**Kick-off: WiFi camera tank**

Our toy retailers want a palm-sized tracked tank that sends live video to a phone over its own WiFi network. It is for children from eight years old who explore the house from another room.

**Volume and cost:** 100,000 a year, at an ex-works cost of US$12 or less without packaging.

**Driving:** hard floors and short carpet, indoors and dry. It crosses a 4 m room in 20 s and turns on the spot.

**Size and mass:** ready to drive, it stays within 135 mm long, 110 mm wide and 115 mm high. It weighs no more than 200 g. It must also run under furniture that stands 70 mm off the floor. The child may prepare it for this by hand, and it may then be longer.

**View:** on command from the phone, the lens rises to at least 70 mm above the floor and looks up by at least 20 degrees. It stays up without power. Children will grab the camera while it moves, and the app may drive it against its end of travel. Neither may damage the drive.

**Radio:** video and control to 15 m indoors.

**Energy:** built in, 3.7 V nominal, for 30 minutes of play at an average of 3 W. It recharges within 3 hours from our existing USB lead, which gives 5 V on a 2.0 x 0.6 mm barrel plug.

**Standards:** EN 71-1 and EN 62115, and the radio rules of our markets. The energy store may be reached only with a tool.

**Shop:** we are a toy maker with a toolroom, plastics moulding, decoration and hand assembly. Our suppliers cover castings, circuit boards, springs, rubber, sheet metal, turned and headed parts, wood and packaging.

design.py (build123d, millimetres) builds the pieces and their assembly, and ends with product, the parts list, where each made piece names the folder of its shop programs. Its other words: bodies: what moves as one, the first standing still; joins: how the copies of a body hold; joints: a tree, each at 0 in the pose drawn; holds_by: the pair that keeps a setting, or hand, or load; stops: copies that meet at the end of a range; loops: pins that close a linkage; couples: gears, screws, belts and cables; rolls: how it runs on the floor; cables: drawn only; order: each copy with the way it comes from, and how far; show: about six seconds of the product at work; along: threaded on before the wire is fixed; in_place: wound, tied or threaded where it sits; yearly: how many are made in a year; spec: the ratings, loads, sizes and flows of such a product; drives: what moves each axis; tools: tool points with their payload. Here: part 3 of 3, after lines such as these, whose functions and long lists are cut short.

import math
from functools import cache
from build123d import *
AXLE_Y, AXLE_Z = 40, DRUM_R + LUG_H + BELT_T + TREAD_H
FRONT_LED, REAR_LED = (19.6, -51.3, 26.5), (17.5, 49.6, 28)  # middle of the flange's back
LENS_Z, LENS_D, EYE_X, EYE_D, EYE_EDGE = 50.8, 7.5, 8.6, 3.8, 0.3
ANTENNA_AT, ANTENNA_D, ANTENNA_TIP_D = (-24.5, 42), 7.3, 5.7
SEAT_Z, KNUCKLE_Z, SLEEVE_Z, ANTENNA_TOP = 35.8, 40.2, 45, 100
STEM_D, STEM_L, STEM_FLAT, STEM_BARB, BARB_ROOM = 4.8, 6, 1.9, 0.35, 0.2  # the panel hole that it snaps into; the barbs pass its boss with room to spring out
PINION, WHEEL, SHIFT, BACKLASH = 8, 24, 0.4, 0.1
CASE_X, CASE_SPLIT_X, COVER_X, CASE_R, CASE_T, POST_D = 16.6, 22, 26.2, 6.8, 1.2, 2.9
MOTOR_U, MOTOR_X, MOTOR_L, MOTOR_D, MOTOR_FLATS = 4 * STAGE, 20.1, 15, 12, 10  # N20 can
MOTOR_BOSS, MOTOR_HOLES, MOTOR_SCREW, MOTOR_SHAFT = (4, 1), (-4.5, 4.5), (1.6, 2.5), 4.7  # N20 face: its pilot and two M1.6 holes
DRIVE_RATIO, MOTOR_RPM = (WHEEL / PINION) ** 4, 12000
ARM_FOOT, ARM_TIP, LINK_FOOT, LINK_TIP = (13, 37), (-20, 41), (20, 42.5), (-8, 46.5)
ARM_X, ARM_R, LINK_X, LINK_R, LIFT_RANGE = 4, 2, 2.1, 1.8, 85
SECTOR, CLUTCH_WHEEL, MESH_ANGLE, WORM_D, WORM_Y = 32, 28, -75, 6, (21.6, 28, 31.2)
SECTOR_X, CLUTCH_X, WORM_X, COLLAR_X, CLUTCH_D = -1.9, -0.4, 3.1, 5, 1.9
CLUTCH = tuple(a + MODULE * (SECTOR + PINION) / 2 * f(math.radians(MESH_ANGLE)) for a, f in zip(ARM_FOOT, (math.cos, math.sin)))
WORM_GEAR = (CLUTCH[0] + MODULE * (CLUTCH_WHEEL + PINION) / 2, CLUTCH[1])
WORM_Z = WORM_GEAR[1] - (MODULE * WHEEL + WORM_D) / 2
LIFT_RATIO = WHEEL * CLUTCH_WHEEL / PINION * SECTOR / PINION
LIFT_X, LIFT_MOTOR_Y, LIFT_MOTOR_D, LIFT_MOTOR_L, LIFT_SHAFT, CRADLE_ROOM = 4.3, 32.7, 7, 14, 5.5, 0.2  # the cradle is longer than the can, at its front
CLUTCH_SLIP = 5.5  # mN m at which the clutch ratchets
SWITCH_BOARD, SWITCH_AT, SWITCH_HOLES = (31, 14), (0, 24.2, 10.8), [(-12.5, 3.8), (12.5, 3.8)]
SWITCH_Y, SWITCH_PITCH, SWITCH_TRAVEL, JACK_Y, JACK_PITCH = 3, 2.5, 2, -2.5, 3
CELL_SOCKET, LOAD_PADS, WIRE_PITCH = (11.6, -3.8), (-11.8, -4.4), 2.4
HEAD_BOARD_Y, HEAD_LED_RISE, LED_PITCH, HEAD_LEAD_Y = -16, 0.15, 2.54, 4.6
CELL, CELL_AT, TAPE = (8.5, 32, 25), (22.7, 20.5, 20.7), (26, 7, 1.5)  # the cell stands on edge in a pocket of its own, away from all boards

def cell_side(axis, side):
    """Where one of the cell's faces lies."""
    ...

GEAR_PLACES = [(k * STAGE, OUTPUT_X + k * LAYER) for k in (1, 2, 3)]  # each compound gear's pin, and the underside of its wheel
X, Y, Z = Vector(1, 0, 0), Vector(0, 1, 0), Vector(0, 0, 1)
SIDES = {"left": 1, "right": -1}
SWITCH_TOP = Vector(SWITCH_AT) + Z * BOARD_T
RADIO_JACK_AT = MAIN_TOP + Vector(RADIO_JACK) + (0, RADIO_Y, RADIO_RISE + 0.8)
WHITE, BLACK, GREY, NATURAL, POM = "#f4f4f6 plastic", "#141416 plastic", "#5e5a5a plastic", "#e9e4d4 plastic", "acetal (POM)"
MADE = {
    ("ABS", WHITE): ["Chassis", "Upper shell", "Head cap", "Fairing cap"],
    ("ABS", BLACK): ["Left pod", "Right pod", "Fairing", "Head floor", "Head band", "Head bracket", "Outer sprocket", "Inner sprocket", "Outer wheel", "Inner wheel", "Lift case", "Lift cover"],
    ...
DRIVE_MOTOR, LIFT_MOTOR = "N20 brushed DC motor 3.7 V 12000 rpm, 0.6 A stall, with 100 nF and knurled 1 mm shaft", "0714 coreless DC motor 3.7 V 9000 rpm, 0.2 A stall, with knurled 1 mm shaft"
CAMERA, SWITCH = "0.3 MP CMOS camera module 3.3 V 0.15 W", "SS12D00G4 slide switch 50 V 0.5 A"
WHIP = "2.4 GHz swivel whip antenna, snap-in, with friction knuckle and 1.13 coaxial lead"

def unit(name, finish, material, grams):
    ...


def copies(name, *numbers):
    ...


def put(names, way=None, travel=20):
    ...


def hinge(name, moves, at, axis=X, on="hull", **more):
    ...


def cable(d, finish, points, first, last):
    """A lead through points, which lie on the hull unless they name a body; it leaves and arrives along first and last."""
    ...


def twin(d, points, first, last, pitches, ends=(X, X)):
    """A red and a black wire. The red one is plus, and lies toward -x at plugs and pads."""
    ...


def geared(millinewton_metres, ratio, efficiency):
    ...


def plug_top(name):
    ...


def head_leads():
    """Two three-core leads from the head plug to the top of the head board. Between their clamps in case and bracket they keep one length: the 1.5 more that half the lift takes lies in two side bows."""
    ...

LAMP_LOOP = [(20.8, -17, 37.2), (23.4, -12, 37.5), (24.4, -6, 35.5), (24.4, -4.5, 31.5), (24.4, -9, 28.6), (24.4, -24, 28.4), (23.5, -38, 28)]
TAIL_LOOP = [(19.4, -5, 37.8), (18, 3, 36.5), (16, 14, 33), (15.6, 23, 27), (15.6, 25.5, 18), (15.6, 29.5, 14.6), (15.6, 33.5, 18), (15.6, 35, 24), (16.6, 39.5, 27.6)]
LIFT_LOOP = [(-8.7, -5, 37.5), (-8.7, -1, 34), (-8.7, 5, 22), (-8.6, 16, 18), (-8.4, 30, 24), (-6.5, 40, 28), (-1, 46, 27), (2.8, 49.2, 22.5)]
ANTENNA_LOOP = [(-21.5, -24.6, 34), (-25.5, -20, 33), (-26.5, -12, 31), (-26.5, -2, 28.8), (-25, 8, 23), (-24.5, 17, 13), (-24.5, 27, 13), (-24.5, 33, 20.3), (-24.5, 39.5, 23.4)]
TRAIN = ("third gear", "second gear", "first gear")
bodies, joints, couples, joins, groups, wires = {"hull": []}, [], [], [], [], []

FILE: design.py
for n, (name, side) in enumerate(SIDES.items(), 1):
    gears, out = copies("Compound gear", *range(3 * n - 2, 3 * n + 1)), X * side
    pins = copies("Gear pin", *range(3 * n - 2, 3 * n + 1))
    bodies |= {f"{name} wheel": [f"{p}-{n}" for p in ("Outer sprocket", "Inner sprocket", "Drive axle", "Output gear")], f"{name} idler": [f"{p}-{n}" for p in ("Outer wheel", "Inner wheel", "Idler axle")],
               f"{name} rotor": [f"Drive rotor-{n}", f"Motor pinion-{n}"], **{f"{name} {stage}": [gear] for stage, gear in zip(TRAIN, gears)}}
    joints += [hinge(f"{name} drive", f"{name} wheel", (side * CASE_SPLIT_X, -AXLE_Y, AXLE_Z)), hinge(f"{name} idler", f"{name} idler", (side * CASE_SPLIT_X, AXLE_Y, AXLE_Z)),
               *[hinge(f"{name} {stage}", f"{name} {stage}", (side * z, u - AXLE_Y, AXLE_Z)) for stage, (u, z) in zip(TRAIN, GEAR_PLACES)], hinge(f"{name} rotor", f"{name} rotor", (side * MOTOR_X, MOTOR_U - AXLE_Y, AXLE_Z))]
    shafts, meshes = [f"{name} {s}" for s in ("drive", *TRAIN, "rotor")], [f"Output gear-{n}", *gears, f"Motor pinion-{n}"]
    couples += [{"follows": shafts[k + 1], "drive": shafts[k], "ratio": -WHEEL / PINION, "between": [meshes[k + 1], meshes[k]]} for k in range(4)]
    couples += [{"follows": f"{name} idler", "drive": f"{name} drive", "between": [f"{half} wheel-{n}", f"{half} sprocket-{n}"], "belt": f"Track-{n}"} for half in ("Inner", "Outer")]
    joins += [[f"{a}-{n}", f"{b}-{n}", "press"] for a, b in [("Motor pinion", "Drive rotor"), ("Output gear", "Drive axle"), ("Inner sprocket", "Drive axle"), ("Outer sprocket", "Drive axle"), ("Inner wheel", "Idler axle"), ("Outer wheel", "Idler axle")]]
    joins += [[pin, f"Drive case-{n}", "press"] for pin in pins]
    joins += [[f"{name.title()} {piece}-1", host, "glue"] for piece, host in (("pod", "Chassis-1"), ("vent", "Chassis-1"), ("headlight", "Upper shell-1"), ("tail light", "Upper shell-1"))]
    joins += [[f"Head LED-{n}", "Head board-1", "solder"], *[[f"Body LED-{k}", "Upper shell-1", "glue"] for k in (n, n + 2)]]
    groups += [
        # A wheel's halves are nested on their keys first, and then pressed on together until the axle meets the floor of the bore
        *[{"group": f"{name} {kind}", "steps": [put(f"Inner {kind}-{n}"), put(f"Outer {kind}-{n}", out, 6)]} for kind in ("sprocket", "wheel")],
        {"group": f"{name} axle", "steps": [put(f"Drive axle-{n}"), put(f"Output gear-{n}", -out, 10)]},
        {"group": f"{name} drive", "steps": [put(f"Drive case-{n}"), put(pins, out), put([f"Drive motor-{n}", f"Drive rotor-{n}"], -out, 10), put(copies("Motor screw", 2 * n - 1, 2 * n), out, 10), put(f"Motor pinion-{n}", out, 8),
                                             put(f"@{name} axle", out), *[put(gear, out, 30) for gear in gears], put(f"Drive cover-{n}", out, 30), put(copies("Case screw", 2 * n - 1, 2 * n), -out, 8), put(f"@{name} sprocket", out)]},
        {"group": f"{name} idler", "steps": [put(f"Idler axle-{n}"), put(f"@{name} wheel", out)]}]
    mirrored = lambda points: [(side * x, y, z) for x, y, z in points]
    tags = (side * (MOTOR_X - MOTOR_L - 1.55), MOTOR_U - AXLE_Y, AXLE_Z)
    wires += twin(0.7, [plug_top(f"{name} motor"), *mirrored([(13.9, -5.9, 36.9), (13, -3, 34.5), (11, -1.8, 27.5), (8.2, 0.4, 21), (5, 0.4, 18.6), (3.6, -2, 18.3)]), tags], Z, -Y, (1.25, 8), (X, Z))
    wires += twin(0.7, [plug_top(f"{name} lamp"), *mirrored([*LAMP_LOOP, (FRONT_LED[0], FRONT_LED[1] + 4, FRONT_LED[2])])], Z, -Y, (1.25, LED_PITCH))
    wires += twin(0.7, [plug_top(f"{name} tail"), *mirrored([*TAIL_LOOP, (REAR_LED[0], REAR_LED[1] - 4, REAR_LED[2])])], Z, Y, (1.25, LED_PITCH))

product = {
    "name": "I-Spy Mini WiFi camera tank",
    "yearly": 100000,
    "pieces": {
        **{name: {"folder": name.lower().replace(" ", "_"), "material": material, "finish": finish} for (material, finish), names in MADE.items() for name in names},
        "Drive motor": {**unit(DRIVE_MOTOR, "steel", "steel", 4), "threads": [{"male": False, "d": MOTOR_SCREW[0], "pitch": 0.35, "from": [0, v, 0], "to": [0, v, -2]} for v in MOTOR_HOLES]},
        "Drive rotor": unit(DRIVE_MOTOR, "copper", "steel", 1.5),
        "Lift motor": unit(LIFT_MOTOR, "steel", "steel", 2), "Lift rotor": unit(LIFT_MOTOR, "copper", "steel", 0.5),
        "Cell": unit("852530 high-rate lithium polymer cell 3.7 V 550 mAh 15C with protection circuit, PTC thermistor and plug lead", "aluminium", "aluminium", 15),
        "Cell tape": unit("self-adhesive foam tape 26 x 7 x 1.5", "grey foam", "foam", 0.03),
        "Radio module": unit("WiFi video module 2.4 GHz 3.3 V 1 W, 33 x 22.5, with U.FL socket", "#1d4f8f plastic", "FR4", 4),
        "Antenna base": unit(WHIP, BLACK, "PC", 0.4), "Antenna sleeve": unit(WHIP, BLACK, "TPE", 2.6), "Antenna plug": unit("U.FL plug, crimped on the antenna's lead", "brass", "brass", 0.05),
        "Camera": unit(CAMERA, BLACK, "PC", 0.5), "Camera lens": unit(CAMERA, "#4a1414 plastic", "glass", 0.02),
        "Switch": unit(SWITCH, "steel", "steel", 0.3), "Switch slider": unit(SWITCH, BLACK, POM, 0.05),
        "Charge socket": unit("DC socket 2.0 x 0.6, upright, 5 V 0.5 A", BLACK, "PA6", 0.3),
        "Power socket": unit("JST PH 2-way header 2 A", NATURAL, "PA6", 0.15), "Power plug": unit("JST PH 2-way crimp housing 2 A", WHITE, "PA6", 0.1),
        "Head socket": unit("PicoBlade 6-way header 1 A", NATURAL, "PA6", 0.12), "Head plug": unit("PicoBlade 6-way crimp housing 1 A", WHITE, "PA6", 0.1),
        "Lead socket": unit("PicoBlade 2-way header 1 A", NATURAL, "PA6", 0.06), "Lead plug": unit("PicoBlade 2-way crimp housing 1 A", WHITE, "PA6", 0.04),
        "Head LED": {"bought": "LED 3", "finish": "#c9c6a6 plastic"}, "Body LED": {"bought": "LED 3"}, "Motor screw": {"bought": "ISO7045 M1.6x2.5"},
        "Body screw": {"bought": "TAPPING 2x8"}, "Mount screw": {"bought": "TAPPING 2x6"}, "Case screw": {"bought": "TAPPING 1.7x6"}, "Small screw": {"bought": "TAPPING 1.7x5"},
    },
    "bodies": {
        **bodies,
        "arm": ["Lift arm-1"], "link": ["Guide link-1"],
        "head": [*[f"{p}-1" for p in ("Head bracket", "Head floor", "Head band", "Head cap", "Head board", "Camera", "Camera lens")], *copies("Head pin", 1, 2), *copies("Head LED", 1, 2), *copies("Case screw", 10, 11), *copies("Small screw", 1, 2)],
        # The clutch gear turns with its pinion only up to the clutch's torque, and ratchets beyond it
        "clutch": [f"Clutch {p}-1" for p in ("shaft", "pinion", "gear", "spring")], "worm gear": ["Worm gear-1"], "lift rotor": ["Lift rotor-1", "Worm-1"],
        "antenna": ["Antenna sleeve-1"], "slider": ["Switch slider-1"],
    },
    "joins": [
        *joins,
        *[[pin, "Lift case-1", "press"] for pin in (*copies("Pivot pin", 1, 2, 3), "Gear pin-7")], *[[pin, "Head bracket-1", "press"] for pin in copies("Head pin", 1, 2)],
        # The lift motor has no join of its own: it is shut in between case and cover, which two screws across their slit clamp on it
        ["Worm-1", "Lift rotor-1", "press"], ["Clutch pinion-1", "Clutch shaft-1", "press"],
        ["Antenna base-1", "Upper shell-1", "snap"],
        # The grille bridges the seam on adhesive film, and is peeled off before the shell is lifted. The cell is shut in between chassis and shell, on its foam
        ["Grille-1", "Chassis-1", "glue"], *[[tape, "Cell-1", "glue"] for tape in copies("Cell tape", 1, 2, 3)],
        ["Camera-1", "Head board-1", "solder"], *[[part, "Switch board-1", "solder"] for part in ("Switch-1", "Charge socket-1", "Power socket-2")],
        *[[part, "Main board-1", "solder"] for part in ("Radio module-1", "Power socket-1", "Head socket-1", *copies("Lead socket", *range(1, 8)))],
        # The plugs hold by their friction latches and contacts, and pull out by hand
        *[[f"{kind} plug-{n}", f"{kind} socket-{n}", "press"] for kind, count in (("Power", 2), ("Head", 1), ("Lead", 7)) for n in range(1, count + 1)], ["Antenna plug-1", "Radio module-1", "press"],
    ],
    "joints": [
        *joints,
        hinge("lift", "arm", (0, *ARM_FOOT), -X, range=[0, LIFT_RANGE]), hinge("link", "link", (0, *LINK_FOOT), -X), hinge("head tilt", "head", (0, *ARM_TIP), X, "arm"),
        hinge("clutch", "clutch", (0, *CLUTCH)), hinge("worm gear", "worm gear", (0, *WORM_GEAR)), hinge("lift rotor", "lift rotor", (WORM_X, LIFT_MOTOR_Y, WORM_Z), Y),
        hinge("antenna", "antenna", (*ANTENNA_AT, KNUCKLE_Z), -X, range=[0, 90], holds_by=["Antenna sleeve-1", "Antenna base-1"]),
        {"name": "power", "type": "slide", "on": "hull", "moves": "slider", "at": list(Vector(SWITCH_AT) + (0, SWITCH_Y, -2)), "axis": [-1, 0, 0], "range": [0, SWITCH_TRAVEL], "holds_by": ["Switch slider-1", "Switch-1"]},
    ],
    "loops": [{"between": ["link", "head"], "at": [0, *LINK_TIP], "axis": [1, 0, 0]}],
    "couples": [
        *couples,
        {"follows": "clutch", "drive": "lift", "ratio": SECTOR / PINION, "between": ["Clutch pinion-1", "Lift arm-1"]},
        {"follows": "worm gear", "drive": "clutch", "ratio": -CLUTCH_WHEEL / PINION, "between": ["Worm gear-1", "Clutch gear-1"]},
        {"follows": "lift rotor", "drive": "worm gear", "ratio": -WHEEL, "between": ["Worm-1", "Worm gear-1"]},
    ],
    "stops": [*[{"joint": "antenna", "at": at, "between": ["Antenna sleeve-1", "Antenna base-1"]} for at in (0, 90)], *[{"joint": "power", "at": at, "between": ["Switch slider-1", "Switch-1"]} for at in (0, SWITCH_TRAVEL)],
              {"joint": "lift", "at": LIFT_RANGE, "between": ["Guide link-1", "Lift case-1"]}],
    "rolls": {"along": [0, -1, 0], "wheels": [["left drive", "Outer sprocket-1"], ["right drive", "Outer sprocket-2"]]},
    # The tracks run through 81:1, the lift through 336:1. The lift's clutch slips before its motor stalls, and so sets its peak; PWM sets its speed.
    "drives": [*[{"joint": f"{name} drive", "by": [f"Drive motor-{n}", f"Drive rotor-{n}"], "rated": geared(0.25, DRIVE_RATIO, 0.65), "peak": geared(0.9, DRIVE_RATIO, 0.65), "speed": round(MOTOR_RPM * 6 / DRIVE_RATIO), "brake": False} for n, name in enumerate(SIDES, 1)],
               {"joint": "lift", "by": ["Lift motor-1", "Lift rotor-1"], "rated": geared(0.17, LIFT_RATIO, 0.35), "peak": geared(CLUTCH_SLIP, SECTOR / PINION, 1), "speed": 60, "brake": False}],
    "tools": [{"on": "Camera-1", "at": [0, HEAD_BOARD_Y - 8, LENS_Z], "payload_kg": 0}],
    # Rails: VBAT, 3.7 V from the cell (good for 8.2 A), 2 A peak, through its plug, a resettable fuse and a 10 A MOSFET to the main board and its controller. The slide switch works the MOSFET's gate: it is the only stop, and cuts everything.
    #        Switched off, it enables the MCP73831 charger (250 mA, from the 5 V socket).
    #        +3V3, 0.45 A, from the TLV62569 step-down converter, for radio, camera and LEDs. Reversing both tracks draws 1.65 A through 0.24 ohm, so at 3.6 V the rail keeps 3.1 V; below that the controller slows the motors.
    # Track motors: a 4 A MOSFET bridge each on VBAT, by the left and right motor leads. A shunt chops each at 0.6 A; the controller reads it and drops a stalled motor, and a PTC in each lead backs that up.
    # Lift motor: a third bridge on VBAT, 0.2 A, by the lift lead.
    # Camera, power and signal LED: two three-core head leads (supply and signal LED; screened USB pair), down the arm. Body LEDs: a twin lead each. Antenna: its own coaxial lead. There are no brakes or encoders.
    "cables": [
        *wires,
        *twin(1, [(CELL_AT[0], cell_side(1, -1), 24), (20.8, 1, 24), (16, 0.6, 24), (12.4, 5, 24.2), (11.8, 15, 23.6), plug_top("cell")], -Y, -Z, (2, 2), (Z, X)),
        *twin(0.9, [plug_top("supply"), (-17, -9.8, 39.6), (-16.7, -4.6, 37.3), (-15.5, 2, 28), (-12, 13, 20), SWITCH_TOP + Vector(LOAD_PADS)], Z, -Z, (2, WIRE_PITCH)),
        *twin(0.7, [plug_top("lift"), *LIFT_LOOP, (WORM_X, LIFT_MOTOR_Y + LIFT_MOTOR_L, WORM_Z)], Z, -Y, (1.25, 2)),
        *head_leads(),
        cable(1.13, "grey plastic", [RADIO_JACK_AT + (-3.2, 0, 1.5), *ANTENNA_LOOP, (*ANTENNA_AT, SEAT_Z - STEM_L - 1.5), (*ANTENNA_AT, SEAT_Z)], -X, Z),
    ],
    "order": [
        *groups,
        {"group": "clutch", "steps": [put("Clutch shaft"), put("Clutch spring", -X, 14), put("Clutch gear", -X, 12), put("Clutch pinion", -X, 10)]},
        {"group": "lift motor", "steps": [put(["Lift motor", "Lift rotor"]), put("Worm", -Y, 8)]},
        {"group": "linkage", "steps": [put("Head bracket"), put("Guide link", -Z, 15), put("Lift arm", -Z, 15), put(copies("Head pin", 1, 2), -X, 12)]},
        # The head leads are laid into the arm's groove and the case's notch before the cover closes on them
        {"group": "lift", "steps": [put("Lift case"), put(copies("Pivot pin", 1, 2, 3), -X), put("Gear pin-7", X), put("@linkage", X), put("@clutch", X), put("@lift motor", X), put("Worm gear", X),
                                    put("Lift cover", X), put(copies("Case screw", *range(5, 10)), X, 10)]},
        {"group": "camera board", "steps": [put("Head board"), put(["Camera", "Camera lens"], -Y, 6), put(copies("Head LED", 1, 2), -Y, 8)]},
        {"group": "switch board", "steps": [put("Switch board"), put(["Switch", "Switch slider"], -Z, 6), put("Charge socket", -Z, 6), put("Power socket-2", Z, 6)]},
        {"group": "main board", "steps": [put("Main board"), put(["Power socket", "Head socket", *copies("Lead socket", *range(1, 8))], Z, 6), put("Radio module", Z, 8)]},
        {"group": "cell", "steps": [put("Cell"), put("Cell tape-1", -Z, 4), put("Cell tape-2", Z, 4), put("Cell tape-3", X, 4)]},
        {"group": "top", "steps": [put("Upper shell"), put(copies("Body LED", 1, 2), Y, 8), put(copies("Body LED", 3, 4), -Y, 8), put(["Left headlight", "Right headlight"], -Y, 8), put(["Left tail light", "Right tail light"], Y, 8),
                                   put("Fairing", Z), put("Fairing cap", Z), put(copies("Body screw", 3, 4), -Z), put(["Antenna base", "Antenna sleeve"], Z, 10), put("@lift", -Z, 40), put(copies("Mount screw", 1, 2, 3), -Z),
                                   put("Head floor", Z), put(copies("Small screw", 1, 2), Z, 8), put("@camera board", Z), put("Head band", Z), put("Head cap", Z), put(copies("Case screw", 10, 11), -Z, 30)]},
        put("Chassis"), put("@switch board", Z), put(copies("Small screw", 6, 7), Z), put(["@left drive", "@right drive"], Z, 30), put(copies("Body screw", 5, 6), Z), put(["@left idler", "@right idler"], Z, 30),
        put("@main board", Z), put(copies("Small screw", 3, 4, 5), Z), put("Left pod", X, 8), put("Right pod", -X, 8), put("@cell", Z, 25),
        put([*copies("Power plug", 1, 2), "Head plug", "Antenna plug", *copies("Lead plug", *range(1, 8))], Z, 10), put("@top", Z, 30), put(copies("Body screw", 1, 2), -Z, 25), put(["Grille", "Left vent", "Right vent"], -Y, 6),
        {"put": copies("Track", 1, 2), "in_place": "wound"},  # the endless tracks are stretched over the rims by hand
    ],
    "show": [{"light": True, "seconds": 0.3}, {"move": {"roll": 120}, "seconds": 1.3}, {"move": {"lift": LIFT_RANGE}, "seconds": 1.5}, {"move": {"roll": 0}, "seconds": 1.4}, {"move": {"lift": 0}, "seconds": 1.5}],
    "spec": {"size": [120, 97, ANTENNA_TOP], "grams": 168, "volts": 3.7, "watts": 3, "run_hours": 0.5},
}
